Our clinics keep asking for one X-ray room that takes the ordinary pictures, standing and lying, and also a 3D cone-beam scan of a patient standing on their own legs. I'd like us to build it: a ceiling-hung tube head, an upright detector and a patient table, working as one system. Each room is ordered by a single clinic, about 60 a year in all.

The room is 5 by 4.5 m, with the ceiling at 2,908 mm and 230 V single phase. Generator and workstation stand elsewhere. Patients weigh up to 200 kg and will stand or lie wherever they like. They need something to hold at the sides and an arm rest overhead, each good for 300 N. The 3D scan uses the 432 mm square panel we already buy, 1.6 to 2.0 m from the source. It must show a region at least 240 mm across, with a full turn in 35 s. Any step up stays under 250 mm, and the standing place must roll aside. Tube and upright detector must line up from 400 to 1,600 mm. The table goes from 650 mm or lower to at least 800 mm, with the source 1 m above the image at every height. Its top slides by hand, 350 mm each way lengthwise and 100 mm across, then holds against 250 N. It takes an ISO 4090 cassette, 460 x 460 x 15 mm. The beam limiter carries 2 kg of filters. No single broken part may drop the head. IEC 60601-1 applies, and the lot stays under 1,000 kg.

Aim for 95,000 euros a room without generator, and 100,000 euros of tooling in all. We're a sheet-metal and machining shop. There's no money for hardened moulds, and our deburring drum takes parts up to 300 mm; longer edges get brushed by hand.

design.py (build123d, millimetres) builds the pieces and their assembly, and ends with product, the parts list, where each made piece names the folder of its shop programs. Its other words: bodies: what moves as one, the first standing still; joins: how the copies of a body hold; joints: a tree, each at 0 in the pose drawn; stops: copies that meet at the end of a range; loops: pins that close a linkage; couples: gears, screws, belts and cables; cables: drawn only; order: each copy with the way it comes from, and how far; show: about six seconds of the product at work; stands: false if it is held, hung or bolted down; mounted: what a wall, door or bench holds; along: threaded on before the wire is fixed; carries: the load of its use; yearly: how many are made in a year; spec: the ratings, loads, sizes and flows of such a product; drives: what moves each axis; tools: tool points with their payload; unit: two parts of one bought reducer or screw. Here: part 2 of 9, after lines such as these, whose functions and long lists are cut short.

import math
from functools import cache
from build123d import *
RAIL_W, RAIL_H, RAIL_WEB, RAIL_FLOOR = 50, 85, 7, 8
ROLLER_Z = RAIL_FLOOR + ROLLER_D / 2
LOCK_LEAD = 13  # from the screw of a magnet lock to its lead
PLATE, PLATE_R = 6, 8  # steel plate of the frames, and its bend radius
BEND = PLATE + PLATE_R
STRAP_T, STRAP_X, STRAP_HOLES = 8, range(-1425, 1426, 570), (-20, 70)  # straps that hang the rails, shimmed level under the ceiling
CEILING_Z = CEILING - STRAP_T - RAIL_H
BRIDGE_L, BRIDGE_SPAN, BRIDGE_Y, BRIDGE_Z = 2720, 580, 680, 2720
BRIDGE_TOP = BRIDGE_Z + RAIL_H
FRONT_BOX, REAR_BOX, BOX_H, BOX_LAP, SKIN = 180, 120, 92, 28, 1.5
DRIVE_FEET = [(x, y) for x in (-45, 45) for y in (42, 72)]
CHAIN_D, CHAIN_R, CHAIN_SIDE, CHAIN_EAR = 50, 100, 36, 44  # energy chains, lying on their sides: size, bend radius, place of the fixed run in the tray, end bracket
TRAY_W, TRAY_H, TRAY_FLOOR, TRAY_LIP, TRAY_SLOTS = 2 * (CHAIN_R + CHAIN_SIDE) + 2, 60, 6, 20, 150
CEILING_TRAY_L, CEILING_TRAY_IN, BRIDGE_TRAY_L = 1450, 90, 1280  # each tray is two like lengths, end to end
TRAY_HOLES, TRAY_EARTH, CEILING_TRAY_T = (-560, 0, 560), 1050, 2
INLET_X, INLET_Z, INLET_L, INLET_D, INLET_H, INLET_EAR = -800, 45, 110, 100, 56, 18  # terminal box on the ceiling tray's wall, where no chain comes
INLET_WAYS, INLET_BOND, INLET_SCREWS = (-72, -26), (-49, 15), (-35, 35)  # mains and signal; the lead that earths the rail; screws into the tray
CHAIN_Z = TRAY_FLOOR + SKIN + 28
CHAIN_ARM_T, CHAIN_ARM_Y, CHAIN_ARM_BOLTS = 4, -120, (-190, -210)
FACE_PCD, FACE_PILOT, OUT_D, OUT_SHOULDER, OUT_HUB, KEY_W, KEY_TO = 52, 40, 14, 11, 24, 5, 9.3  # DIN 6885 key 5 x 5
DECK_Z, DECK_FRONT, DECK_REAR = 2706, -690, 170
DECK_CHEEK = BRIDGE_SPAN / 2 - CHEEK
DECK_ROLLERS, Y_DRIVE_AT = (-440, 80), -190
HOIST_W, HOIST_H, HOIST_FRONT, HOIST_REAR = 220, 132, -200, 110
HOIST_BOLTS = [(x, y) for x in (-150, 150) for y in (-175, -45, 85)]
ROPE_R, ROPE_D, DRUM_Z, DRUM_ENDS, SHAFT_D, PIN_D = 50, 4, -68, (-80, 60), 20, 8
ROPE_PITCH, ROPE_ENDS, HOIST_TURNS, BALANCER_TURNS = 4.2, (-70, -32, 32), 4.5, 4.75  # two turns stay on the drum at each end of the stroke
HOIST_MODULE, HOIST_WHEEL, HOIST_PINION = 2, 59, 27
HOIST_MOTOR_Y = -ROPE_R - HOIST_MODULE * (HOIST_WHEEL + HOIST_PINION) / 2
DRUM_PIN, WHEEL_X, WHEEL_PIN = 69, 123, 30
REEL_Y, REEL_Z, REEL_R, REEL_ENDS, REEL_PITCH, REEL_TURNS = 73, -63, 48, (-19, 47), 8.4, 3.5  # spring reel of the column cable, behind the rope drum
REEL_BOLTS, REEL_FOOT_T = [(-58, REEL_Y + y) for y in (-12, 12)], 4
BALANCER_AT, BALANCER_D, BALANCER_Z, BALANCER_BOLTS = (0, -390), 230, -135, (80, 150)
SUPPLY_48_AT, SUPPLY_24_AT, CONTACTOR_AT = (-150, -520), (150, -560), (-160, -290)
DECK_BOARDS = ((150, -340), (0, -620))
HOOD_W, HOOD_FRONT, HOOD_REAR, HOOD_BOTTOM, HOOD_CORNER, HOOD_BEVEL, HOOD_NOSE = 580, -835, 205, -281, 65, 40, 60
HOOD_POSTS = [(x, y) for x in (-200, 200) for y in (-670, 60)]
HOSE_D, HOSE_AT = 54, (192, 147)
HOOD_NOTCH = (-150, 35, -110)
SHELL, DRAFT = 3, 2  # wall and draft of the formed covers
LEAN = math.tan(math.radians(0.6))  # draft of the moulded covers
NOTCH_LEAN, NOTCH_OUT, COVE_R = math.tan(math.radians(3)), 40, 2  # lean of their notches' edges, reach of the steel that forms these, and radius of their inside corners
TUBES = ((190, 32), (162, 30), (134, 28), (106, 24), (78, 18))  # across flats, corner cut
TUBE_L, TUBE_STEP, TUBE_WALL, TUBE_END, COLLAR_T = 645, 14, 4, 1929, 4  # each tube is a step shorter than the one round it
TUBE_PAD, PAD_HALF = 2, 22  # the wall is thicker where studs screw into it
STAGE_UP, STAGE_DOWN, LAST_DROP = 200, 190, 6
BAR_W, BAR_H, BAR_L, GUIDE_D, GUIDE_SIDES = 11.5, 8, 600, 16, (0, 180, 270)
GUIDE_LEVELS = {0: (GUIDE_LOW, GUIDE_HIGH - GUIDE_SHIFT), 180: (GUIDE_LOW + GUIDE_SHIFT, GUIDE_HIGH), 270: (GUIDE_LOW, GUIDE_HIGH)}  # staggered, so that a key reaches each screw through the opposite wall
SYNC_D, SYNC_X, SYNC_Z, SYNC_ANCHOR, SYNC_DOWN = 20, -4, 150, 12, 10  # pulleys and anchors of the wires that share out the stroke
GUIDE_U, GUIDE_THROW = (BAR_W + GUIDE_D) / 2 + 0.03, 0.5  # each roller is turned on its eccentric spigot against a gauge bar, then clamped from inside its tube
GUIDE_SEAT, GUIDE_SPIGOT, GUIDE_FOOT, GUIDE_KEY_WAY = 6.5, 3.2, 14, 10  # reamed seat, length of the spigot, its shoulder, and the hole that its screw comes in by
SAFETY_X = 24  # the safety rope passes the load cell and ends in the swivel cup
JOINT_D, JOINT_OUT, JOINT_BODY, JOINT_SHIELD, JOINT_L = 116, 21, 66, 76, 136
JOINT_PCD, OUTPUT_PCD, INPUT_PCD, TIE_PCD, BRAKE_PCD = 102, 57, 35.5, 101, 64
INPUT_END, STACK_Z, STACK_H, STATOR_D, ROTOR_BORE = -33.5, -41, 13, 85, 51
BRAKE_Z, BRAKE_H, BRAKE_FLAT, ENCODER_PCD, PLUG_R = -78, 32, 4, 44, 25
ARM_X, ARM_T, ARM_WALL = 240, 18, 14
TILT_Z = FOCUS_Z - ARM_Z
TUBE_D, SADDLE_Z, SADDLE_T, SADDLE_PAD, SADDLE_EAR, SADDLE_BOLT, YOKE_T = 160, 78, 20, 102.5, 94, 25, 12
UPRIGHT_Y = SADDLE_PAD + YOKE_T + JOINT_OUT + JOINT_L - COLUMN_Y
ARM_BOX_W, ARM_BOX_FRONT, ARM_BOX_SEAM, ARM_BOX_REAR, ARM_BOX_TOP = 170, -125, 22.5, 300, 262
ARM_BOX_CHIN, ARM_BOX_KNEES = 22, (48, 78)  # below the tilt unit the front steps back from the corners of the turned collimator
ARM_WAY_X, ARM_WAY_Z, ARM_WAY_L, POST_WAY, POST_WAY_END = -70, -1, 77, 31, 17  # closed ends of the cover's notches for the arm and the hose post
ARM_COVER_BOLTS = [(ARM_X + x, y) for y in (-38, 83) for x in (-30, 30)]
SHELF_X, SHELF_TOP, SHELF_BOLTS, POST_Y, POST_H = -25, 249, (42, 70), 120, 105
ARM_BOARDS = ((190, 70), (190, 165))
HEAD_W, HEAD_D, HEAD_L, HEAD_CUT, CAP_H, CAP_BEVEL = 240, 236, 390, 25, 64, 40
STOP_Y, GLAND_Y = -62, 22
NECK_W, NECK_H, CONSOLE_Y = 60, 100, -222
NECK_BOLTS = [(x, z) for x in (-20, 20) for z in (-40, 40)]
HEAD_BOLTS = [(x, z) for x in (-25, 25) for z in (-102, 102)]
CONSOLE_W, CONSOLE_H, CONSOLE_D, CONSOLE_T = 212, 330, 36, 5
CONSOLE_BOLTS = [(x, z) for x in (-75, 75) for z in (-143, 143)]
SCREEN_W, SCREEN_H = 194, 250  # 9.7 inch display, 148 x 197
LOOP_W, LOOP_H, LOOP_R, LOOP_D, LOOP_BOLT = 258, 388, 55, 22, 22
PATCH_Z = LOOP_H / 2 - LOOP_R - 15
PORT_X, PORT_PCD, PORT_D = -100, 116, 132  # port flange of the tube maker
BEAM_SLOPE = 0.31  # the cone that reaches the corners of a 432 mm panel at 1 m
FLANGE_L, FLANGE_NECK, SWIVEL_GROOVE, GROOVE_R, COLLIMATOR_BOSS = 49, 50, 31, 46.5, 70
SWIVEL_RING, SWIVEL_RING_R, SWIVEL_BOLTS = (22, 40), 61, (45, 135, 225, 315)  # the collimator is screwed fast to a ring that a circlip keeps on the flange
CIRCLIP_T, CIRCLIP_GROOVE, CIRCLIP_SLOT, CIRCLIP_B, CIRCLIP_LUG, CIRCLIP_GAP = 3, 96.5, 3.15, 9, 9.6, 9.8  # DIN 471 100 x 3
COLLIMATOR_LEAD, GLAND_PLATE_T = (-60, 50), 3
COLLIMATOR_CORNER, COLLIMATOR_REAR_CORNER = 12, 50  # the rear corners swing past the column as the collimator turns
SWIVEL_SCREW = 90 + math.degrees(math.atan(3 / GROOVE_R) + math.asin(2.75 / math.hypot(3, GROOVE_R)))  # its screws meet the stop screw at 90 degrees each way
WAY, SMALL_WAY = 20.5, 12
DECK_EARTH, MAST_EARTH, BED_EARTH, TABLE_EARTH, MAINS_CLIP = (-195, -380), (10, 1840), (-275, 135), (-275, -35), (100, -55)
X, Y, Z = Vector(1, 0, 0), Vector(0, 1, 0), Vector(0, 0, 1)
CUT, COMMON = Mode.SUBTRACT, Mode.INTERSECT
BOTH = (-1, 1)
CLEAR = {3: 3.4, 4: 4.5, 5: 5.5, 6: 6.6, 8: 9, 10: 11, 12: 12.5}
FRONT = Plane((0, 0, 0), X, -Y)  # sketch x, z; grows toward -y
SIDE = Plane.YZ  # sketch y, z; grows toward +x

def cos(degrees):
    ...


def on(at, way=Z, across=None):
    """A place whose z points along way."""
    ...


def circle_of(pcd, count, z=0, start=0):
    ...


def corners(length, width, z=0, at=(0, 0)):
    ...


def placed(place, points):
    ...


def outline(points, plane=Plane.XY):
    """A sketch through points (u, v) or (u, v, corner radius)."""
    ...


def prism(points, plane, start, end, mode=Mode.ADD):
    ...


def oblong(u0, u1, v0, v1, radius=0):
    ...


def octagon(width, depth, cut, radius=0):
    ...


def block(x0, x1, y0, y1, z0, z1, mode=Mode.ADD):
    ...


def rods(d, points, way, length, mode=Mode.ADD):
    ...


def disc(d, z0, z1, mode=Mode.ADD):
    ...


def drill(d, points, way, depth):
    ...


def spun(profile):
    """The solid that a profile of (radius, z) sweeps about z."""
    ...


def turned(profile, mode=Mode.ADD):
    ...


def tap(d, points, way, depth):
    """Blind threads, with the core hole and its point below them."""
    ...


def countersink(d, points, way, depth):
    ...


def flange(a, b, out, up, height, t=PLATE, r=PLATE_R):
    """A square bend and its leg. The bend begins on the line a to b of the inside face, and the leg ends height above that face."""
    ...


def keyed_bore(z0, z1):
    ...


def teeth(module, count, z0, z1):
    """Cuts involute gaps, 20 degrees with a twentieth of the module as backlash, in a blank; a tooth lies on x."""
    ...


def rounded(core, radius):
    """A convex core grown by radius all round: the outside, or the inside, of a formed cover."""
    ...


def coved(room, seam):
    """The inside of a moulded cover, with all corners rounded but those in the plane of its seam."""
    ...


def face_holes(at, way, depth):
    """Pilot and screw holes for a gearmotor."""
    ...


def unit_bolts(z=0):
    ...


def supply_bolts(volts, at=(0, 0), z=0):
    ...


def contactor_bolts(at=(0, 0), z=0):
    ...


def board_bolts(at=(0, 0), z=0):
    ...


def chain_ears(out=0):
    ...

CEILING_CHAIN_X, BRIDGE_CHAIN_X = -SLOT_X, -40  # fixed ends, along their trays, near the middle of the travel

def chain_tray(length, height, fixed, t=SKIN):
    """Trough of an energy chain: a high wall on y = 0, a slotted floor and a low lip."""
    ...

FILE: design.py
@cache
def make_ceiling_tray():
    """Nothing but the heads of two screws stands under its floor, which the bridge rails pass at 15 mm."""
    t, box = CEILING_TRAY_T, INLET_X + CEILING_TRAY_L / 2
    a, top = CEILING_TRAY_L / 2 - 0.5, RAIL_H - 2 * t
    with BuildPart() as tray:
        chain_tray(CEILING_TRAY_L, top - TRAY_FLOOR - SKIN, CEILING_CHAIN_X, t)
        flange((-a, 0, top), (a, 0, top), Z, Y, 34, t, t)
        drill(CLEAR[10], [(x - math.copysign(CEILING_TRAY_L / 2, x), CEILING_TRAY_IN - STRAP_HOLES[1], RAIL_H) for x in STRAP_X], -Z, t)
        drill(3.2, [(box + x, 0, INLET_Z) for x in INLET_SCREWS], -Y, t)
        drill(CLEAR[5], [(box, 0, INLET_Z)], -Y, t)
    return tray.part


def inlet_ways(side):
    """Sockets in the left end of the inlet box, glands in the right."""
    return [(side * INLET_L / 2, y, 0) for y in INLET_WAYS]


def inlet_lid_bolts(y):
    return [(s * (INLET_L / 2 + INLET_EAR - 7), y, 0) for s in BOTH]


@cache
def make_inlet_box():
    """Back, ends and floor of the terminal box; its back lies on y = 0."""
    a, b, t = INLET_L / 2, INLET_H / 2, SKIN
    with BuildPart() as box:
        block(2 * t - a, a - 2 * t, -t, 0, -b, b)
        block(3 * t - a, a - 3 * t, -t, 0, -b - t, -b)
        flange((3 * t - a, -t, -b - t), (a - 3 * t, -t, -b - t), -Z, -Y, INLET_D - t - 0.5, t, t)
        for s in BOTH:
            flange((s * (a - 2 * t), -t, -b), (s * (a - 2 * t), -t, b), X * s, -Y, INLET_D - 3 * t, t, t)
            flange((s * a, 2 * t - INLET_D, -b), (s * a, 2 * t - INLET_D, b), -Y, X * s, INLET_EAR, t, t)
            drill(WAY, inlet_ways(s), X * -s, t)
        drill(SMALL_WAY, [(-a, *INLET_BOND)], X, t)
        drill(CLEAR[4], [(x, 0, 0) for x in INLET_SCREWS], -Y, t)
        drill(CLEAR[5], [(0, 0, 0)], -Y, t)
        drill(3.2, inlet_lid_bolts(-INLET_D), Y, t)
    return box.part


@cache
def make_inlet_lid():
    """Front and roof of the terminal box."""
    a, t = INLET_L / 2, SKIN
    low, high = -INLET_H / 2 - 3 * t, INLET_H / 2 + 0.3 - t
    with BuildPart() as lid:
        block(-a, a, -INLET_D - t, -INLET_D, low, high)
        prism(oblong(-a - INLET_EAR, a + INLET_EAR, low, high - 3, 3), FRONT, INLET_D, INLET_D + t)
        flange((-a, -INLET_D, high), (a, -INLET_D, high), Z, Y, INLET_D - 0.5, t, t)
        drill(CLEAR[4], inlet_lid_bolts(-INLET_D), -Y, t)
    return lid.part


@cache
def make_bridge_tray():
    with BuildPart() as tray:
        chain_tray(BRIDGE_TRAY_L, TRAY_H, BRIDGE_CHAIN_X)
        drill(CLEAR[5], [(x, 0, 55) for x in (*TRAY_HOLES, BRIDGE_TRAY_L / 2 - TRAY_EARTH)], -Y, SKIN)
    return tray.part


CHAIN_FAR = -CHAIN_SIDE - 2 * CHAIN_R  # the moving run, across its tray
BRIDGE_ARM_BOLTS = [(0, y) for y in (-62, -32)]


@cache
def make_bridge_chain_arm():
    """Stands on the left bridge rail and draws the ceiling chain; its face lies on y = 0."""
    t, rise = CHAIN_ARM_T, CEILING_Z + CHAIN_Z - BRIDGE_TOP
    with BuildPart() as arm:
        prism([(-20, -2 * t), (-20, -76, 5), (20, -76, 5), (20, -2 * t)], Plane.XY, 0, t)
        flange((-20, -2 * t, t), (20, -2 * t, t), Y, Z, rise + 26 - t, t, t)
        drill(CLEAR[8], [(x, y, 0) for x, y in BRIDGE_ARM_BOLTS], Z, t)
        drill(CLEAR[5], [(x, 0, z + rise + 1) for x, _, z in chain_ears()], -Y, t)
    return arm.part


DECK_CHAIN = (CHAIN_FAR - BRIDGE_SPAN / 2, CHAIN_ARM_Y, BRIDGE_Z + CHAIN_Z + 1 - DECK_Z)


@cache
def make_carriage_chain_arm():
    """Reaches from the deck under the left rail and its tray, and draws the bridge chain."""
    t, (x, y, z) = CHAIN_ARM_T, DECK_CHAIN
    face = x - CHAIN_EAR
    with BuildPart() as arm:
        prism([(face + t, y - 20), (-178, y - 20, 5), (-178, y + 20, 5), (face + t, y + 20)], Plane.XY, -t, 0)
        flange((face + t, y - 20, 0), (face + t, y + 20, 0), -X, Z, z + 26, t, t)
        drill(CLEAR[6], [(u, y, 0) for u in CHAIN_ARM_BOLTS], -Z, t)
        drill(CLEAR[5], [(face, y + u, z + v) for u, _, v in chain_ears()], -X, t)
    return arm.part


# ======== Carriage ========
DECK_AXLE = BRIDGE_Z + ROLLER_Z - DECK_Z
Y_DRIVE = Pos(0, Y_DRIVE_AT, PLATE) * Rot(0, 0, -90)
DECK_WAYS = ((-170, -215), (120, -255))


def under_deck(at):
    return on((*at, 0), -Z, -X)


@cache
def make_carriage_frame():
    half, front, rear = DECK_CHEEK - BEND, DECK_ROLLERS[0] - 25, DECK_ROLLERS[1] + 25
    with BuildPart() as frame:
        prism(oblong(-half, half, DECK_FRONT, DECK_REAR, 15), Plane.XY, 0, PLATE)
        for s in BOTH:
            flange((s * half, front, PLATE), (s * half, rear, PLATE), X * s, Z, 68)
            drill(CLEAR[12], [(s * DECK_CHEEK, y, DECK_AXLE) for y in DECK_ROLLERS], X * -s, PLATE)
        drill(CLEAR[6], [(-DECK_CHEEK, Y_DRIVE_AT + y, DECK_AXLE) for y in (0, LOCK_LEAD)], X, PLATE)
        drill(CLEAR[6], [(x, y, 0) for x, y in HOIST_BOLTS], Z, PLATE)
        drill(CLEAR[8], corners(*BALANCER_BOLTS, 0, BALANCER_AT), Z, PLATE)
        drill(5, [(*DECK_EARTH, 0)], Z, PLATE)
        drill(6, [(x, CHAIN_ARM_Y, 0) for x in CHAIN_ARM_BOLTS], Z, PLATE)
        drill(CLEAR[5], [(x, y, 0) for x, y in HOOD_POSTS], Z, PLATE)
        drill(6, [(Y_DRIVE * Pos(x, y, -PLATE)).position for x, y in DRIVE_FEET], Z, PLATE)
        drill(4, placed(under_deck(SUPPLY_48_AT), supply_bolts(48)) + placed(under_deck(SUPPLY_24_AT), supply_bolts(24)) + contactor_bolts(CONTACTOR_AT), Z, PLATE)
        drill(3, [p for at in DECK_BOARDS for p in board_bolts(at)], Z, PLATE)
        prism(oblong(-85, 85, -100, 90, 20), Plane.XY, 0, PLATE, CUT)  # service window over the drum
        drill(WAY, [(x, y, 0) for x, y in DECK_WAYS], Z, PLATE)  # cable ways
    return frame.part


def tube_ports(k, z=0):
    across, cut = TUBES[k]
    reach = (across - cut) / 2 - 6.5 * cos(45)
    return corners(2 * reach, 2 * reach, z)


@cache
def make_hoist_frame():
    half, floor = HOIST_W / 2, PLATE - HOIST_H
    with BuildPart() as frame:
        block(PLATE_R - half, half - PLATE_R, HOIST_FRONT, HOIST_REAR, -HOIST_H, floor)
        for s in BOTH:
            flange((s * (half - PLATE_R), HOIST_FRONT, floor), (s * (half - PLATE_R), HOIST_REAR, floor), X * s, Z, -BEND - floor)
            flange((s * (half + PLATE), HOIST_FRONT, -BEND), (s * (half + PLATE), HOIST_REAR, -BEND), Z, X * s, 52)
            drill(SHAFT_D + 4, [(s * half, -ROPE_R, DRUM_Z)], X * s, PLATE)
            drill(8, [(s * half, -ROPE_R + u, DRUM_Z) for u, _, _ in unit_bolts()], X * s, PLATE)
        face_holes((half, HOIST_MOTOR_Y, DRUM_Z), X, PLATE)
        prism(oblong(HOIST_MOTOR_Y - 33, HOIST_MOTOR_Y + 33, DRUM_Z - 33, DRUM_Z + 33, 5), SIDE, -half - PLATE, -half, CUT)
        drill(6, [(x, y, 0) for x, y in HOIST_BOLTS], -Z, PLATE)
        drill(CLEAR[6], tube_ports(0, floor), -Z, PLATE)
        drill(6, [(x, y, floor) for x, y in REEL_BOLTS], -Z, PLATE)
        prism(oblong(-45, 45, -20, 35, 10), Plane.XY, -HOIST_H, floor, CUT)  # ropes and column cable
    return frame.part


GROUND_D = SHAFT_D - 0.04


def pinned_shaft(start, end, pins):
    with BuildPart() as shaft:
        r = GROUND_D / 2
        turned([(0, start), (r - 1, start), (r, start + 1), (r, end - 1), (r - 1, end), (0, end)])
        drill(PIN_D, [(0, -SHAFT_D, z) for z in pins], Y, 2 * SHAFT_D)
    return shaft.part


@cache
def make_drum_shaft():
    return pinned_shaft(-HOIST_W / 2 - 4, WHEEL_X + WHEEL_PIN + 12, (DRUM_PIN, WHEEL_X + WHEEL_PIN))


@cache
def make_rope_drum():
    (left, right), barrel, rim, hole = DRUM_ENDS, ROPE_R - ROPE_D / 2, ROPE_R + ROPE_D, SHAFT_D / 2
    with BuildPart() as drum:
        turned([(hole + 0.5, left), (rim - 0.5, left), (rim, left + 0.5), (rim, left + 5), (barrel, left + 5), (barrel, right - 5), (rim, right - 5), (rim, right - 0.5), (rim - 0.5, right),
                (20, right), (20, DRUM_PIN + 8.5), (19.5, DRUM_PIN + 9), (hole + 0.5, DRUM_PIN + 9), (hole, DRUM_PIN + 8.5), (hole, left + 0.5)])
        drill(PIN_D, [(0, -20, DRUM_PIN)], Y, 40)
        tap(8, [(-barrel, 0, z) for z in ROPE_ENDS], X, 18)  # swaged rope ends
    return drum.part


@cache
def make_hoist_wheel():
    tip, hole = HOIST_MODULE * (HOIST_WHEEL / 2 + 1), SHAFT_D / 2
    with BuildPart() as wheel:
        turned([(hole + 0.5, 0), (tip, 0), (tip, 20), (20, 20), (20, 39.5), (19.5, 40), (hole + 0.5, 40), (hole, 39.5), (hole, 0.5)])
        teeth(HOIST_MODULE, HOIST_WHEEL, 0, 20)
        drill(PIN_D, [(0, -20, WHEEL_PIN)], Y, 40)
    return wheel.part


@cache
def make_hoist_pinion():
    with BuildPart() as pinion:
        disc(HOIST_MODULE * (HOIST_PINION + 2), 0, OUT_HUB)
        teeth(HOIST_MODULE, HOIST_PINION, 0, OUT_HUB)
        keyed_bore(0, OUT_HUB)
    return pinion.part


@cache
def make_balancer():
    """Spiral spring balancer: spring case and hanger."""
    with BuildPart() as case:
        block(-55, 55, -90, 90, -12, 0)
        rods(BALANCER_D, [(-25, 0, BALANCER_Z)], X, 75)
        prism([(-70, -12), (70, -12), (30, BALANCER_Z - 25), (-30, BALANCER_Z - 25)], SIDE, 50, 55)
        rods(30, [(-62, 0, BALANCER_Z)], X, 40)
        drill(8, corners(*BALANCER_BOLTS), -Z, 12)
    return case.part


@cache
def make_balancer_drum():
    with BuildPart() as drum:
        r = BALANCER_D / 2
        turned([(15.05, 0), (r + 3, 0), (r + 3, 3), (r - 2, 3), (r - 2, 31), (r + 3, 31), (r + 3, 34), (15.05, 34)])
    return drum.part


@cache
def make_cable_reel():
    """Spring case, foot and spindle. A coiled band takes the cores from case to drum, without a slip ring."""
    floor, face = PLATE - HOIST_H, REEL_ENDS[0] - 1
    with BuildPart() as case:
        prism(oblong(face - 46, face, REEL_Y - 33, REEL_Y + 33, 4), Plane.XY, floor, floor + REEL_FOOT_T)
        block(face - 30, face, REEL_Y - 25, REEL_Y + 25, floor + REEL_FOOT_T, REEL_Z)
        rods(100, [(face - 30, REEL_Y, REEL_Z)], X, 30)
        rods(20, [(face, REEL_Y, REEL_Z)], X, REEL_ENDS[1] - face)
        drill(CLEAR[6], [(x, y, floor) for x, y in REEL_BOLTS], Z, REEL_FOOT_T)
    return case.part


@cache
def make_cable_reel_drum():
    (left, right), barrel, rim = REEL_ENDS, REEL_R - 4, REEL_R + 8
    with BuildPart() as drum:
        turned([(10.05, left), (rim, left), (rim, left + 2), (barrel, left + 2), (barrel, right - 2), (rim, right - 2), (rim, right), (10.05, right)])
    return drum.part


HOOD_R = 10


@cache
def hood_body(inset):
    half, front, rear, low, top = HOOD_W / 2 - HOOD_R, HOOD_FRONT + HOOD_R, HOOD_REAR - HOOD_R, HOOD_BOTTOM + HOOD_R, PLATE
    lean = (top - low) * math.tan(math.radians(DRAFT))
    plan = [(-half, rear), (-half, front + HOOD_CORNER), (HOOD_CORNER - half, front), (half - HOOD_CORNER, front), (half, front + HOOD_CORNER), (half, rear)]
    with BuildPart() as core:
        extrude(outline(plan, Plane.XY.offset(top)), amount=top - low, dir=-Z, taper=DRAFT)
        for s in BOTH:
            prism([(s * (half - lean - HOOD_BEVEL - 10), low - 10), (s * (half + 10), low - 10), (s * (half + 10), low + lean + HOOD_BEVEL + 10)], FRONT, -rear - 10, 10 - front, CUT)
        prism([(front + lean + HOOD_NOSE + 10, low - 10), (front - 10, low - 10), (front - 10, low + lean + HOOD_NOSE + 10)], SIDE, -half, half, CUT)
    return rounded(core.part, HOOD_R - inset)


@cache
def make_hood():
    with BuildPart() as hood:
        add(hood_body(0))
        add(hood_body(SHELL), mode=CUT)
        split(bisect_by=Plane.XY.offset(PLATE - 1), keep=Keep.BOTTOM)
        drill(250, [(0, 0, HOOD_BOTTOM)], Z, SHELL)
        prism(oblong(*HOOD_NOTCH, 30), SIDE, -HOOD_W / 2 - 1, 12 - HOOD_W / 2, CUT)
        drill(64, [(*HOSE_AT, HOOD_BOTTOM)], Z, SHELL)
        drill(CLEAR[5], [(x, y, HOOD_BOTTOM) for x, y in HOOD_POSTS], Z, SHELL)
    return hood.part


def tapped_post(length):
    with BuildPart() as post:
        disc(12, 0, length)
        tap(5, [(0, 0, 0)], Z, 14)
        tap(5, [(0, 0, length)], -Z, 14)
    return post.part


@cache
def make_hood_post():
    return tapped_post(-HOOD_BOTTOM - SHELL)


@cache
def make_column_trim():
    across, cut = TUBES[0]
    with BuildPart() as trim:
        turned([(0, 0), (140, 0), (140, -8), (128, -22, 6), (0, -22)])
        turned([(0, 0), (127, 0), (127, -8), (119, -19), (0, -19)], CUT)
        prism(octagon(across + 6, across + 6, cut + 1.5, 4), Plane.XY, -22, 0, CUT)
    return trim.part


# ======== Telescopic column ========
def guide_places(k):
    """The rollers on the outside of tube k."""
    return [Rot(0, 0, turn) * on((TUBES[k][0] / 2, s * GUIDE_U, z - GUIDE_THROW), X, Z)
            for turn, (low, high) in GUIDE_LEVELS.items() for s in BOTH for z in (low + LAST_DROP * (k == 4), high)]


def guide_screws(k):
    return [at * on((0, 0, -TUBE_WALL - TUBE_PAD), -Z) for at in guide_places(k)]


def sync_post(k):
    """Where the wire of tube k + 1 hangs inside tube k: left and right in turn."""
    return on(((SYNC_X - SYNC_D / 2) * (-1) ** k, TUBES[k][0] / 2 - TUBE_WALL - TUBE_PAD, TUBE_L - k * TUBE_STEP - SYNC_DOWN), -Y, X)


def sync_pulley(k):
    return on((-SYNC_X * (-1) ** k, TUBES[k][0] / 2 - TUBE_WALL - TUBE_PAD, SYNC_Z), -Y, X)


def sync_anchor(k):
    return on((SYNC_ANCHOR * (-1) ** k, TUBES[k][0] / 2, TUBE_L - k * TUBE_STEP - SYNC_DOWN), Y)


def column_tube(k):
    across, cut = TUBES[k]
    inner, wall = across / 2 - TUBE_WALL, TUBE_WALL + TUBE_PAD
    with BuildPart() as tube:
        with BuildSketch():
            add(outline(octagon(across, across, cut, 5)))
            add(outline(octagon(2 * inner, 2 * inner, cut - 2.3, 2)), mode=CUT)
            with Locations([p[:2] for p in tube_ports(k)]):
                Circle(6.4)
            seat = BAR_W / 2 + 0.1
            with Locations([Rot(0, 0, turn) * Pos(inner, s * (PAD_HALF + seat) / 2) for turn in GUIDE_SIDES for s in BOTH]):  # pads, with a guide bar's seat between them
                Rectangle(2 * TUBE_PAD, PAD_HALF - seat)
            with Locations((0, inner)):
                Rectangle(2 * PAD_HALF, 2 * TUBE_PAD)
        extrude(amount=TUBE_L - k * TUBE_STEP)
        tap(6, tube_ports(k), Z, 16)
        if k == 0:
            tap(6, tube_ports(k, TUBE_L), -Z, 16)
        if k > 0:
            head, seat = 1.12 * 4, GUIDE_SEAT / 2  # countersink for ISO 10642 M4
            way = spun([(0, wall - across), (GUIDE_KEY_WAY / 2, wall - across), (GUIDE_KEY_WAY / 2, -1), (head, -1), (head, 0), (seat, head - seat), (seat, wall), (0, wall)])
            with Locations([at * Pos(0, 0, -wall) for at in guide_places(k)]):
                add(way, mode=CUT)
        studs = [sync_post(k)] * (k < 3) + [sync_pulley(k)] * (0 < k < 4) + [sync_anchor(k)] * (k > 1)
        with Locations(studs):
            Cylinder(3, wall, align=(Align.CENTER, Align.CENTER, Align.MAX), mode=CUT)
    return tube.part


def column_collar(k):
    (across, cut), (inner, inner_cut) = TUBES[k], TUBES[k + 1]
    with BuildPart() as collar:
        prism(octagon(across + 4, across + 4, cut + 1, 6), Plane.XY, -COLLAR_T, 0)
        prism(octagon(inner + 2, inner + 2, inner_cut + 0.5, 5), Plane.XY, -COLLAR_T, 0, CUT)
        drill(CLEAR[6], tube_ports(k), -Z, COLLAR_T)
    return collar.part


@cache
def make_column_tube_1():
    return column_tube(0)


@cache
def make_column_tube_2():
    return column_tube(1)


@cache
def make_column_tube_3():
    return column_tube(2)


@cache
def make_column_tube_4():
    return column_tube(3)


@cache
def make_column_tube_5():
    return column_tube(4)


@cache
def make_column_collar_1():
    return column_collar(0)


@cache
def make_column_collar_2():
    return column_collar(1)


@cache
def make_column_collar_3():
    return column_collar(2)


@cache
def make_column_collar_4():
    return column_collar(3)


@cache
def make_guide_bar():
    with BuildPart() as bar:
        block(-BAR_H, 0, -BAR_W / 2, BAR_W / 2, 0, BAR_L)
    return bar.part


@cache
def make_light_bar(length):
    with BuildPart() as bar:
        prism(oblong(-9, 9, -length / 2, length / 2, 6), Plane.XY, 0, 2)
    return bar.part


@cache
def make_load_cell():
    with BuildPart() as cell:
        turned([(0, -8), (6, -8), (6, 0), (15, 0), (15, 36), (8, 40), (0, 40)])
        block(-10, 10, -5, 5, 40, 70)  # eye of the main rope
        drill(10, [(0, -5, 58)], Y, 10)
    return cell.part


# ======== Swivel and tilt unit ========
@cache
def make_reducer_housing():
    """Strain wave reducer, hollow unit 25."""
    with BuildPart() as case:
        turned([(17.95, -27.5), (44.2, -27.5), (45, -26.7), (45, 0), (57.5, 0), (57.5, 9), (45, 9), (45, 19.2), (44.2, 20), (38.45, 20), (38.45, 2), (17.95, 2)])
        drill(CLEAR[4], circle_of(JOINT_PCD, 12), Z, 9)
    return case.part


@cache
def make_reducer_output():
    with BuildPart() as output:
        turned([(17.95, 2.3), (38, 2.3), (38, JOINT_OUT - 0.5), (37.5, JOINT_OUT), (17.95, JOINT_OUT)])
        drill(4, circle_of(OUTPUT_PCD, 12, JOINT_OUT), -Z, 9)
    return output.part


@cache
def make_reducer_input():
    with BuildPart() as shaft:
        turned([(14.5, INPUT_END), (21, INPUT_END), (21, -27.9), (17.5, -27.9), (17.5, JOINT_OUT + 1), (14.5, JOINT_OUT + 1)])
        drill(3, circle_of(INPUT_PCD, 6, INPUT_END), Z, 4.8)
    return shaft.part


def tie_bolts(z):
    return circle_of(TIE_PCD, 4, z)


LEAD_WAY = circle_of(76, 1, start=30)[0][:2]


@cache
def make_joint_housing():
    r, seat = JOINT_D / 2, STATOR_D / 2 + 0.025
    with BuildPart() as housing:
        turned([(45.52, 0), (r - 0.5, 0), (r, -0.5), (r, 0.5 - JOINT_BODY), (r - 0.5, -JOINT_BODY), (seat + 0.5, -JOINT_BODY), (seat, 0.5 - JOINT_BODY), (seat, STACK_Z), (41, STACK_Z), (41, -28), (45.02, -28), (45.02, -0.5)])
        tap(4, circle_of(JOINT_PCD, 12), -Z, 13)
        tap(6, tie_bolts(-JOINT_BODY), Z, 22)
    return housing.part


@cache
def make_end_shield():
    r, near, far = JOINT_D / 2, -JOINT_BODY, -JOINT_SHIELD
    with BuildPart() as shield:
        turned([(16.5, near + 3), (42, near + 3), (42.5, near + 2.5), (42.5, near), (r - 0.5, near), (r, near - 0.5), (r, far + 0.5), (r - 0.5, far), (43.95, far), (43.95, BRAKE_Z + 0.5), (43.45, BRAKE_Z),
                (14, BRAKE_Z), (14, near - 6), (15.99, near - 6), (15.99, near + 2.5)])  # seat of a 6002 bearing
        drill(CLEAR[6], tie_bolts(near), -Z, near - far)
        drill(4, circle_of(BRAKE_PCD, 3, near + 3, 90), -Z, near + 3 - BRAKE_Z)
        drill(6, [(*LEAD_WAY, near + 3)], -Z, near + 3 - BRAKE_Z)
    return shield.part


@cache
def make_joint_cup():
    r, rim = JOINT_D / 2, -JOINT_SHIELD
    with BuildPart() as cup:
        turned([(44.5, rim), (r - 0.5, rim), (r, rim - 0.5), (r, 1 - JOINT_L), (r - 1, -JOINT_L), (0, -JOINT_L), (0, 8 - JOINT_L), (44, 8 - JOINT_L), (44, rim - 0.5)])
        drill(CLEAR[6], tie_bolts(rim), -Z, JOINT_L + rim)
        drill(CLEAR[6], tube_ports(4, -JOINT_L), Z, 8)
        drill(12, [(0, 0, -JOINT_L)], Z, 8)  # load cell
        drill(8, [(SAFETY_X, 0, -JOINT_L)], Z, 8)  # safety rope
        drill(15, [(0, -PLUG_R, -JOINT_L)], Z, 8)
    return cup.part


@cache
def make_joint_socket():
    """Push-pull socket; it stands through the arm's upright, where fingers reach its plug."""
    with BuildPart() as socket:
        turned([(0, 2), (9, 2), (9, 0), (7.54, 0), (7.54, -7), (7.3, -8), (7.3, -28), (0, -28)])
    return socket.part


@cache
def make_rotor_shaft():
    seat, end = ROTOR_BORE / 2 - 0.015, STACK_Z - STACK_H - 0.5
    with BuildPart() as shaft:
        turned([(0, INPUT_END), (21.01, INPUT_END), (21.01, INPUT_END + 2.5), (21.5, INPUT_END + 3), (27, INPUT_END + 3), (27, STACK_Z), (seat, STACK_Z), (seat, end + 0.5), (seat - 0.5, end), (9.5, end),
                (9.5, -63), (7.5, -63), (7.5, -75.5), (7, -76), (4.985, -76), (4.985, -111.5), (4.5, -112), (0, -112)])
        block(BRAKE_FLAT - 0.02, 6, -6, 6, -112, BRAKE_Z + 1, CUT)  # drives the brake disc
        drill(CLEAR[3], circle_of(INPUT_PCD, 6, INPUT_END), -Z, INPUT_END - end)
    return shaft.part


@cache
def make_stator():
    with BuildPart() as stator:
        low = STACK_Z - STACK_H
        turned([(31.5, STACK_Z), (32.5, STACK_Z), (32.5, STACK_Z + 5, 2), (40, STACK_Z + 5, 2), (40, STACK_Z), (STATOR_D / 2, STACK_Z), (STATOR_D / 2, low), (40, low), (40, low - 5, 2), (32.5, low - 5, 2), (32.5, low), (31.5, low)])
    return stator.part


@cache
def make_brake():
    with BuildPart() as brake:
        low = BRAKE_Z - BRAKE_H
        turned([(26, BRAKE_Z), (35.5, BRAKE_Z), (35.5, BRAKE_Z - 12), (38, BRAKE_Z - 12), (38, low), (11, low), (11, BRAKE_Z - 7), (26, BRAKE_Z - 7)])
        drill(CLEAR[4], circle_of(BRAKE_PCD, 3, BRAKE_Z, 90), -Z, BRAKE_H)
        drill(3, circle_of(ENCODER_PCD, 2, low), Z, 7)
    return brake.part


@cache
def make_brake_disc():
    with BuildPart() as rotor:
        turned([(5, BRAKE_Z - 0.2), (25, BRAKE_Z - 0.2), (25, BRAKE_Z - 6.8), (10, BRAKE_Z - 6.8), (10, BRAKE_Z - 16), (5, BRAKE_Z - 16)])
        block(BRAKE_FLAT, 6, -4, 4, BRAKE_Z - 16, BRAKE_Z - 0.2)
    return rotor.part


@cache
def make_encoder_reader():
    with BuildPart() as reader:
        top = BRAKE_Z - BRAKE_H
        with BuildSketch(Plane.XY.offset(top)):
            SlotCenterToCenter(ENCODER_PCD, 10)
        extrude(amount=-2)
        disc(30, top, top - 14)
        disc(12, top, top - 5.5, CUT)
        drill(CLEAR[3], circle_of(ENCODER_PCD, 2, top), -Z, 2)
    return reader.part


# ======== Arm ========
ARM_HALF, ARM_BACK, ARM_PAD, ARM_PAD_Z = 65, UPRIGHT_Y + ARM_WALL + 4, 35, 22
ARM_SEAT, ARM_RIB = TILT_Z - 62, TILT_Z - 40


def arm_casting(stock):
    """The arm as cast, with stock on the faces that are milled."""
    top = TILT_Z + ARM_HALF
    plan = lambda inset: [(inset - 52, inset - 50, 45), (ARM_X + ARM_HALF + 9 - inset, inset - 50, 12), (ARM_X + ARM_HALF + 9 - inset, 95 - inset, 12), (ARM_X - ARM_HALF - 15, 95 - inset, 30), (inset - 52, 44 - inset, 45)]
    wall = lambda grow: oblong(ARM_X - ARM_HALF - grow, ARM_X + ARM_HALF + grow, UPRIGHT_Y - grow, ARM_BACK + grow, 2)
    with BuildPart() as arm:
        loft([outline(plan(-stock / (ARM_T - 3)), Plane.XY.offset(-ARM_T - stock)), outline(plan(1), Plane.XY.offset(-3))], ruled=True)
        turned([(0, -4), (42, -4), (40 - stock / 2, stock), (0, stock)])
        loft([outline(wall(6), Plane.XY.offset(-4)), outline(wall(2), Plane.XY.offset(top))], ruled=True)
        for s in BOTH:
            rib = lambda z, t, reach: outline(oblong(ARM_X + s * 54 - t, ARM_X + s * 54 + t, ARM_BACK - 6, reach, 3), Plane.XY.offset(z))
            loft([rib(-4, 7, 82), rib(TILT_Z - 45, 4.5, ARM_BACK + 7)], ruled=True)
    return arm.part


def tilt_bolts(y):
    return [(ARM_X + u, y, TILT_Z + v) for u, v, _ in circle_of(TIE_PCD, 4)]


@cache
def make_arm():
    with BuildPart() as arm:
        add(arm_casting(0))
        block(ARM_X - 80, ARM_X + 80, UPRIGHT_Y - 10, UPRIGHT_Y, ARM_SEAT, TILT_Z + 70, CUT)  # seat of the tilt unit
        block(ARM_X - 80, ARM_X + 80, ARM_BACK, ARM_BACK + 20, ARM_RIB, TILT_Z + 70, CUT)
        prism(oblong(ARM_X - ARM_PAD, ARM_X + ARM_PAD, ARM_PAD_Z, TILT_Z, 10), FRONT, -ARM_BACK - 10, -ARM_BACK, CUT)  # seat of the shelf
        drill(CLEAR[4], circle_of(OUTPUT_PCD, 12), -Z, ARM_T)
        drill(38, [(0, 0, 0)], -Z, ARM_T)
        drill(CLEAR[6], tilt_bolts(UPRIGHT_Y), Y, ARM_BACK - UPRIGHT_Y)
        drill(18, [(ARM_X, UPRIGHT_Y, TILT_Z - PLUG_R)], Y, ARM_BACK - UPRIGHT_Y)  # for the tilt unit's socket
        tap(6, [(ARM_X + 5, ARM_BACK, z) for z in SHELF_BOLTS], -Y, 11)
        drill(5, [(x, y, -ARM_T) for x, y in ARM_COVER_BOLTS], Z, ARM_T)
    return arm.part


def shelf_boards():
    return [on((ARM_X + SHELF_X + 3, y, z), X, Y) for y, z in ARM_BOARDS]

@cache
def make_arm_shelf():
    t, web = 3, ARM_X + SHELF_X
    with BuildPart() as shelf:
        prism([(ARM_BACK + 2 * t, 28), (255, 28, 10), (255, SHELF_TOP - 2 * t), (70, SHELF_TOP - 2 * t), (70, 84), (ARM_BACK + 2 * t, 84)], SIDE, web, web + t)
        flange((web + t, ARM_BACK + 2 * t, 28), (web + t, ARM_BACK + 2 * t, 84), -Y, X, 42, t, t)
        flange((web + t, 70, SHELF_TOP - 2 * t), (web + t, 255, SHELF_TOP - 2 * t), Z, X, 45, t, t)
        drill(CLEAR[6], [(ARM_X + 5, ARM_BACK, z) for z in SHELF_BOLTS], Y, t)
        drill(CLEAR[8], [(ARM_X, POST_Y, SHELF_TOP)], -Z, t)
        drill(3, [(place * Pos(p)).position for place in shelf_boards() for p in board_bolts()], -X, t)
    return shelf.part


ARM_LEAD = (ARM_X + 35, POST_Y + 45)
ARM_FLOOR = -ARM_T - SHELL - (ARM_BOX_SEAM + 51) * LEAN  # at the seam; each half rises from there until it bears on the arm


@cache
def arm_box(side, inset):
    """The front or the rear half of the arm's cover, from its seam."""
    seam, end = ARM_BOX_SEAM + 0.3 * side, ARM_BOX_REAR - inset if side > 0 else ARM_BOX_FRONT + inset
    low, top, half, taper = ARM_FLOOR + inset, ARM_BOX_TOP - inset, ARM_BOX_W / 2 - inset, abs(end - seam) * LEAN
    if side > 0:
        nose = [(100, low + (100 - seam) * LEAN, 10 * inset), (end, low + 30, 40 - inset), (end, top - taper, 45 - inset)]
    else:
        chin, (under, over) = end + ARM_BOX_CHIN, (z + inset / 3 for z in ARM_BOX_KNEES)
        nose = [(chin, low + (seam - chin) * LEAN, 14 - inset), (chin, under, 20 + inset), (end, over, 30 - inset), (end, top - taper, 14 - inset)]
    with BuildPart() as box:
        prism([(seam, low), *nose, (seam, top)], SIDE, ARM_X - ARM_BOX_W, ARM_X + ARM_BOX_W)
        prism([(ARM_X + s * (half - k * taper * 2), seam + k * (end - seam) * 2) for s, k in ((-1, 0), (1, 0), (1, 1), (-1, 1))], Plane.XY, -ARM_BOX_TOP, 2 * ARM_BOX_TOP, COMMON)
        chamfer([e for e in box.edges() if abs(e.center().X - ARM_X) > half / 2 and abs(e.center().Y - seam) > 1], 9 - 0.6 * inset)
    return box.part


@cache
def arm_notches(side):
    """The ways by which the arm and the hose post come in; each widens toward the seam."""
    way = lambda y, grow: outline(oblong(ARM_X - ARM_BOX_W / 2 - NOTCH_OUT, ARM_X + ARM_WAY_X + grow, ARM_FLOOR - NOTCH_OUT, ARM_WAY_Z + grow), FRONT.offset(-y))
    end = POST_Y + POST_WAY_END
    mouth = POST_WAY / 2 + (end - ARM_BOX_SEAM) * NOTCH_LEAN
    with BuildPart() as notches:
        loft([way(ARM_BOX_SEAM, ARM_WAY_L * NOTCH_LEAN), way(ARM_BOX_SEAM + ARM_WAY_L * side, 0)])
        if side > 0:
            prism([(ARM_X - mouth, ARM_BOX_SEAM), (ARM_X + mouth, ARM_BOX_SEAM), (ARM_X + POST_WAY / 2, end, 14), (ARM_X - POST_WAY / 2, end, 14)], Plane.XY, ARM_BOX_TOP - 10, ARM_BOX_TOP + NOTCH_OUT)
    return notches.part


@cache
def arm_moulding(side):
    with BuildPart() as cover:
        add(arm_box(side, 0))
        add(coved(arm_box(side, SHELL), FRONT.offset(-ARM_BOX_SEAM)), mode=CUT)
        add(arm_notches(side), mode=CUT)
        if side < 0:
            drill(JOINT_D + 4, [(ARM_X, ARM_BOX_FRONT, TILT_Z)], Y, SHELL)
    return cover.part


def arm_cover_bolts():
    return [(x, y, ARM_FLOOR + (abs(y - ARM_BOX_SEAM) - 5) * LEAN) for x, y in ARM_COVER_BOLTS]


def arm_cover(side):
    with BuildPart() as cover:
        add(arm_moulding(side))
        drill(CLEAR[5], arm_cover_bolts(), Z, 2 * SHELL)
        drill(WAY, [(*ARM_LEAD, ARM_BOX_TOP)], -Z, 2 * SHELL)  # cable way
    return cover.part


@cache
def make_arm_front_cover():
    return arm_cover(-1)


@cache
def make_arm_rear_cover():
    return arm_cover(1)


@cache
def make_hose_post():
    with BuildPart() as post:
        turned([(0, 0), (14, 0), (15, 1), (15, POST_H - 1), (14, POST_H), (0, POST_H)])
        tap(8, [(0, 0, 0)], Z, 18)
        tap(8, [(0, 0, POST_H)], -Z, 18)
    return post.part


HOSE_RISE = 44


@cache
def make_hose_saddle():
    with BuildPart() as saddle:
        rods(HOSE_D + 16, [(-35, 0, HOSE_RISE)], X, 70)
        disc(40, 0, 20)
        disc(24, HOSE_RISE, HOSE_RISE + 56)
        prism(oblong(-70, 70, -35, 35, 25), Plane.XY, HOSE_RISE + 56, HOSE_RISE + 64)
        drill(HOSE_D + 4, [(-35, 0, HOSE_RISE)], X, 70)
        disc(CLEAR[8], 0, 8, CUT)
        disc(17, 8, HOSE_RISE + 64, CUT)
    return saddle.part


# ======== Tube head ========
SOCKET_AT, SOCKET_DEPTH, PLUG_HEAD, PLUG_TAIL = (84, 66, 135), 135, 22, 40  # mouth of a high-voltage socket, and its plug
GLAND_SEAT = HEAD_W / 2 - SHELL - 0.5


@cache
def make_xray_tube():
    with BuildPart() as tube:
        r = TUBE_D / 2
        seats = [(r + dr, k * SADDLE_Z + s * (SADDLE_T / 2 + dz)) for k in BOTH for s in BOTH for dr, dz in ((0, 5), (2, 5), (2, 0.2), (0, 0.2))[::-s]]  # beads beside the clamp rings
        turned([(0, -240), (r - 22, -240, 6), (r - 4, -205), (r - 4, -190), (r, -190), *seats, (r, 190), (r - 4, 190), (r - 4, 205), (r - 22, 240, 6), (0, 240)])
        rods(PORT_D, [(PORT_X, 0, 0)], X, 60)
        rods(50, socket_mouths(), -X, SOCKET_DEPTH + 8)  # high-voltage sockets, open toward the vent cover
        drill(34.4, socket_mouths(), -X, SOCKET_DEPTH)
        drill(42, socket_mouths(), -X, 12)
        drill(6, port_bolts(PORT_X), X, 14)
        drill(-2 * PORT_X * BEAM_SLOPE, [(PORT_X, 0, 0)], X, 12)
    return tube.part


def port_bolts(x):
    return [(x, u, v) for u, v, _ in circle_of(PORT_PCD, 4, start=45)]


def socket_mouths():
    return [(*SOCKET_AT[:2], s * SOCKET_AT[2]) for s in BOTH]


@cache
def make_tube_lead_plug():
    """Right-angle high-voltage plug with its ring nut; the lead leaves along x."""
    with BuildPart() as plug:
        turned([(0, 2 - SOCKET_DEPTH), (16, 2 - SOCKET_DEPTH), (17, -10), (21, -10), (21, 0), (25, 0), (25, PLUG_HEAD, 3), (0, PLUG_HEAD)])
        rods(20, [(0, 0, PLUG_HEAD / 2)], X, PLUG_TAIL)
    return plug.part


@cache
def make_gland_plate():
    t, face, bend, end = GLAND_PLATE_T, GLAND_SEAT - GLAND_PLATE_T, 44 - GLAND_PLATE_T, SADDLE_Z + SADDLE_T / 2
    half = [(GLAND_Y - 44, 40, 10), (GLAND_Y - 10, end, 10), (bend, end), (bend, end - SADDLE_T - 6), (bend - 6, end - SADDLE_T - 6), (bend - 6, 52), (GLAND_Y + 44, 40, 10)]
    with BuildPart() as plate:
        prism(half + [(u, -v, *r) for u, v, *r in half[::-1]], SIDE, face, GLAND_SEAT)
        for s in BOTH:
            flange((face, bend, s * (end - SADDLE_T - 6)), (face, bend, s * end), Y, -X, face - SADDLE_EAR + 7, t, t)
        drill(63.5, [(face, GLAND_Y, 0)], X, t)
        drill(CLEAR[6], [(SADDLE_EAR, 44, s * SADDLE_Z) for s in BOTH], Y, t)
    return plate.part


@cache
def make_collimator_flange():
    """Swivel flange; its bore flares with the beam."""
    g, neck, rim, clip, beam = SWIVEL_GROOVE, FLANGE_NECK, PORT_D / 2, SWIVEL_RING[1], lambda z: (z - PORT_X) * BEAM_SLOPE
    groove = lambda floor, z0, z1: [(neck, z0), (floor, z0), (floor, z1), (neck, z1)]
    with BuildPart() as swivel:
        turned([(beam(0), 0), (rim - 0.5, 0), (rim, 0.5), (rim, 8), (neck, 8), *groove(GROOVE_R, g - 3.2, g + 3.2), *groove(CIRCLIP_GROOVE / 2, clip, clip + CIRCLIP_SLOT),
                (neck, FLANGE_L - 0.5), (neck - 0.5, FLANGE_L), (beam(FLANGE_L), FLANGE_L)])
        drill(CLEAR[6], circle_of(PORT_PCD, 4, start=45), Z, 8)
        drill(3, [(GROOVE_R, 0, g)], -X, 9)  # stop screw
    return swivel.part


def swivel_screws(radius, angles=(-SWIVEL_SCREW, SWIVEL_SCREW)):
    """Places round the flange, in its own axes, looking outward."""
    return [Rot(0, 0, -a) * on((radius, 0, SWIVEL_GROOVE), X) for a in angles]


PORT = on((PORT_X, 0, 0), -X, Y)


@cache
def make_swivel_ring():
    (near, far), bore, r = SWIVEL_RING, FLANGE_NECK + 0.05, SWIVEL_RING_R
    with BuildPart() as ring:
        turned([(bore + 0.5, near), (r - 0.5, near), (r, near + 0.5), (r, far - 0.5), (r - 0.5, far), (bore + 0.3, far), (bore, far - 0.3), (bore, near + 0.5)])
        with Locations(swivel_screws(r) + swivel_screws(r, SWIVEL_BOLTS)):
            Cylinder(3, r - bore + 1, align=(Align.CENTER, Align.CENTER, Align.MAX), mode=CUT)
    return ring.part


@cache
def make_circlip():
    """DIN 471, sprung into its groove."""
    inner, lug = CIRCLIP_GROOVE / 2, CIRCLIP_GAP / 2 + 3.5
    with BuildPart() as clip:
        with BuildSketch():
            with Locations((0, 0.2 * CIRCLIP_B)):
                Circle(inner + 0.8 * CIRCLIP_B)
            with Locations([(s * lug, -inner - 4) for s in BOTH]):
                Rectangle(7, CIRCLIP_LUG)
                Circle(1.75, mode=CUT)  # for the pliers
            Circle(inner, mode=CUT)
            Rectangle(CIRCLIP_GAP, CIRCLIP_GROOVE, align=(Align.CENTER, Align.MAX), mode=CUT)
        extrude(amount=CIRCLIP_T)
    return clip.part


@cache
def make_collimator():
    near, far = SWIVEL_RING
    with BuildPart() as case:
        block(-355, -140, -95, 95, -110, 110)
        fillet(case.edges().filter_by(Axis.X).group_by(Axis.Y)[-1], COLLIMATOR_REAR_CORNER)
        fillet(case.edges().filter_by(Axis.X).group_by(Axis.Y)[0], COLLIMATOR_CORNER)
        rods(2 * COLLIMATOR_BOSS, [(PORT_X - near, 0, 0)], -X, far - near)
        drill(2 * SWIVEL_RING_R + 0.1, [(PORT_X - near, 0, 0)], -X, far - near)
        drill(2 * SWIVEL_RING_R - 5, [(PORT_X - far, 0, 0)], -X, FLANGE_L + 0.1 - far)  # room for the circlip; its floor bears on the flange's end
        for at in swivel_screws(COLLIMATOR_BOSS):
            drill(7, [(PORT * at).position], -Plane(PORT * at).z_dir, COLLIMATOR_BOSS - SWIVEL_RING_R + 1)
        for at in swivel_screws(COLLIMATOR_BOSS, SWIVEL_BOLTS):
            countersink(6, [(PORT * at).position], -Plane(PORT * at).z_dir, COLLIMATOR_BOSS - SWIVEL_RING_R + 1)
        block(-355, -352, -80, 80, -80, 80, CUT)  # beam window
        block(-272, -262, -95, -93, -75, 75, CUT)  # filter slot
    return case.part


@cache
def make_knob():
    with BuildPart() as knob:
        turned([(0, 0), (20, 0), (20, 4), (16, 5), (15, 18, 3), (0, 18)])
        block(-14, 14, -3, 3, 18, 22)
    return knob.part


def saddle_bolts(y):
    return [(s * SADDLE_BOLT, y, k * SADDLE_Z) for s in BOTH for k in BOTH]


@cache
def make_trunnion_half():
    """Half of a clamp ring round the tube; the pair stands 1 mm open."""
    r, ear = TUBE_D / 2, SADDLE_EAR + 11
    with BuildPart() as half:
        with BuildSketch(Plane.XY.offset(-SADDLE_T / 2)):
            add(outline([(-ear, 0.5, 2), (ear, 0.5, 2), (ear, 44, 2), (SADDLE_EAR - 12, 44, 6), (42, SADDLE_PAD, 6), (-42, SADDLE_PAD, 6), (12 - SADDLE_EAR, 44, 6), (-ear, 44, 2)]))
            Circle(r, mode=CUT)
        extrude(amount=SADDLE_T)
        drill(CLEAR[6], [(s * SADDLE_EAR, 0.5, 0) for s in BOTH], Y, 43.5)
        tap(6, [(s * SADDLE_BOLT, SADDLE_PAD, 0) for s in BOTH], -Y, 16)
    return half.part


def yoke_plate():
    prism(oblong(-45, 45, -115, 115, 12), FRONT, -YOKE_T, 0)
    countersink(6, saddle_bolts(YOKE_T), -Y, YOKE_T)


@cache
def make_rear_yoke():
    with BuildPart() as plate:
        yoke_plate()
        drill(CLEAR[4], [(u, 0, v) for u, v, _ in circle_of(OUTPUT_PCD, 12)], Y, YOKE_T)
        drill(38, [(0, 0, 0)], Y, YOKE_T)
    return plate.part


@cache
def make_front_yoke():
    with BuildPart() as plate:
        yoke_plate()
        drill(6, [(x, 0, z) for x, z in NECK_BOLTS], Y, YOKE_T)
        drill(4, [(x, 0, z) for x, z in HEAD_BOLTS], Y, YOKE_T)
        drill(WAY, [(0, 0, 0)], Y, YOKE_T)  # cable way
    return plate.part


@cache
def head_body(inset):
    """The tube's cover: cut corners and bevelled ends, leaning away from the seam on x = 0."""
    def level(z, bevel):
        a, b, cut = HEAD_W / 2 - inset - bevel, HEAD_D / 2 - inset - bevel / 2, HEAD_CUT - 0.6 * inset
        quarter = [(a, b - cut, 14 - inset), (a - cut, b - (a - cut) * LEAN, 14 - inset)]
        half = [(u, -v, r) for u, v, r in quarter[::-1]] + quarter + [(0, b, 0)]
        return outline(half + [(-u, -v, r) for u, v, r in half], Plane.XY.offset(z))

    knee, end = HEAD_L / 2 - 0.2 * inset, HEAD_L / 2 + CAP_H - inset
    bevel = CAP_BEVEL * (end - knee) / CAP_H
    with BuildPart() as body:
        loft([level(-end, bevel), level(-knee, 0), level(knee, 0), level(end, bevel)], ruled=True)
        prism([(-HEAD_W, end - HEAD_W * LEAN), (0, end), (HEAD_W, end - HEAD_W * LEAN), (HEAD_W, HEAD_W * LEAN - end), (0, -end), (-HEAD_W, HEAD_W * LEAN - end)], FRONT, -HEAD_D, HEAD_D, COMMON)
    return body.part


@cache
def head_notches(side):
    """The ways of the console's neck and of the tilt unit's output; each widens toward the seam."""
    depth, half, inner = NECK_W / 2 + 1, NECK_H / 2 + 1, HEAD_D / 2 - 2 * SHELL
    mouth = half + depth * NOTCH_LEAN
    with BuildPart() as notches:
        prism([(0, -mouth), (side * depth, -half, 5), (side * depth, half, 5), (0, mouth)], FRONT, inner, inner + NOTCH_OUT)
        rods(96, [(0, inner, 0)], Y, NOTCH_OUT)
    return notches.part


@cache
def head_moulding(side):
    with BuildPart() as cover:
        add(head_body(0))
        add(coved(head_body(SHELL), SIDE), mode=CUT)
        split(bisect_by=SIDE.offset(-0.2), keep=Keep.BOTTOM)
        if side > 0:
            mirror(about=SIDE, mode=Mode.REPLACE)
        add(head_notches(side), mode=CUT)
        if side < 0:
            drill(2 * FLANGE_NECK + 4, [(-HEAD_W / 2, 0, 0)], X, SHELL)
            drill(10, [(-HEAD_W / 2, *COLLIMATOR_LEAD)], X, SHELL)  # cable way
        else:
            drill(22.5, [(HEAD_W / 2, STOP_Y, 0)], -X, SHELL)
            drill(76, [(HEAD_W / 2, GLAND_Y, 0)], -X, SHELL)
            with BuildSketch(SIDE.offset(HEAD_W / 2 - SHELL)):
                with Locations([(GLAND_Y, s * 115) for s in BOTH]):
                    with GridLocations(62, 21, 2, 6):
                        SlotOverall(48, 10)
            extrude(amount=SHELL, mode=CUT)
    return cover.part


def head_bolts():
    return [(x, (abs(x) - 4) * LEAN - HEAD_D / 2, z) for x, z in HEAD_BOLTS]


def head_cover(side):
    with BuildPart() as cover:
        add(head_moulding(side))
        drill(CLEAR[4], head_bolts(), Y, 2 * SHELL)
    return cover.part


@cache
def make_head_vent_cover():
    return head_cover(1)


@cache
def make_head_port_cover():
    return head_cover(-1)


NECK_L = -CONSOLE_Y - SADDLE_PAD - YOKE_T


@cache
def make_console_neck():
    with BuildPart() as neck:
        with BuildSketch():
            RectangleRounded(NECK_W, NECK_H, 6)
            RectangleRounded(NECK_W - 8, NECK_H - 8, 2, mode=CUT)
        extrude(amount=NECK_L)
    return neck.part


def loop_bolts(y):
    return [(s * LOOP_BOLT, y, k * LOOP_H / 2) for s in BOTH for k in BOTH]


@cache
def make_console_plate():
    a, b, c = CONSOLE_W / 2 - 1, CONSOLE_H / 2 - 1, LOOP_H / 2 + 9
    quarter = [(a, b, 35), (38, b, 8), (38, c, 8)]
    with BuildPart() as plate:
        prism([(i * u, j * v, r) for i, j, way in ((1, 1, 1), (-1, 1, -1), (-1, -1, 1), (1, -1, -1)) for u, v, r in quarter[::way]], FRONT, 0, CONSOLE_T)
        drill(CLEAR[6], [(x, 0, z) for x, z in NECK_BOLTS], -Y, CONSOLE_T)
        drill(CLEAR[5], loop_bolts(0) + [(x, 0, z) for x, z in CONSOLE_BOLTS], -Y, CONSOLE_T)
        drill(WAY, [(0, 0, 0)], -Y, CONSOLE_T)
    return plate.part


@cache
def make_console_shell():
    a, b = CONSOLE_W / 2, CONSOLE_H / 2
    with BuildPart() as shell:
        prism(oblong(-a, a, -b, b, 36), FRONT, 0, CONSOLE_D)
        fillet(shell.faces().sort_by(Axis.Y)[0].edges(), 6)
        prism(oblong(3 - a, a - 3, 3 - b, b - 3, 33), FRONT, 0, CONSOLE_D - 4, CUT)
        for k in BOTH:
            prism(oblong(-36, 36, k * (b - 2), k * (LOOP_H / 2 - LOOP_D / 2 - 0.5)), FRONT, 0, LOOP_D)  # lugs toward the handle
        rods(11, [(x, 0, z) for x, z in CONSOLE_BOLTS], -Y, CONSOLE_D - 3)
        drill(3.3, [(x, 0, z) for x, z in CONSOLE_BOLTS], -Y, 14)
        prism(oblong(-82, 82, -108, 108, 4), FRONT, 0, CONSOLE_D, CUT)
        drill(3, [(-a, -LOOP_D / 2 - 5, s * PATCH_Z) for s in BOTH], X, 4)  # leads of the touch patches
    return shell.part


@cache
def make_screen():
    with BuildPart() as screen:
        prism(oblong(-SCREEN_W / 2, SCREEN_W / 2, -SCREEN_H / 2, SCREEN_H / 2, 14), FRONT, 0, 5)
        prism(oblong(-81, 81, -107, 107, 5), FRONT, -16, 0)
        block(-75.5, 75.5, -5, -4, -100, 100, CUT)
    return screen.part


@cache
def make_screen_picture():
    with BuildPart() as glass:
        block(-74, 74, -5, -4, -98.5, 98.5)
    return glass.part


def bent(points, radius, d, wall=0):
    """Rod or tube through corner points in one plane."""
    with BuildPart() as tube:
        with BuildLine() as path:
            FilletPolyline(points, radius=radius)
        with BuildSketch(Plane(points[0], z_dir=Vector(points[1]) - Vector(points[0]))):
            Circle(d / 2)
            if wall:
                Circle(d / 2 - wall, mode=CUT)
        sweep(path=path.wire())
    return tube.part


LOOP_PATH = [(0.5, 0, -LOOP_H / 2), (LOOP_W / 2, 0, -LOOP_H / 2), (LOOP_W / 2, 0, LOOP_H / 2), (-LOOP_W / 2, 0, LOOP_H / 2), (-LOOP_W / 2, 0, -LOOP_H / 2), (-0.5, 0, -LOOP_H / 2)]


@cache
def make_loop_handle():
    with BuildPart() as handle:
        add(bent(LOOP_PATH, LOOP_R, LOOP_D))
        tap(5, loop_bolts(LOOP_D / 2), -Y, 13)
    return handle.part


@cache
def make_touch_patch():
    """Capacitive release patch that wraps the front of the handle."""
    with BuildPart() as patch:
        disc(LOOP_D + 2, -14, 14)
        disc(LOOP_D, -14, 14, CUT)
        block(-15, 15, 0, 15, -14, 14, CUT)
    return patch.part
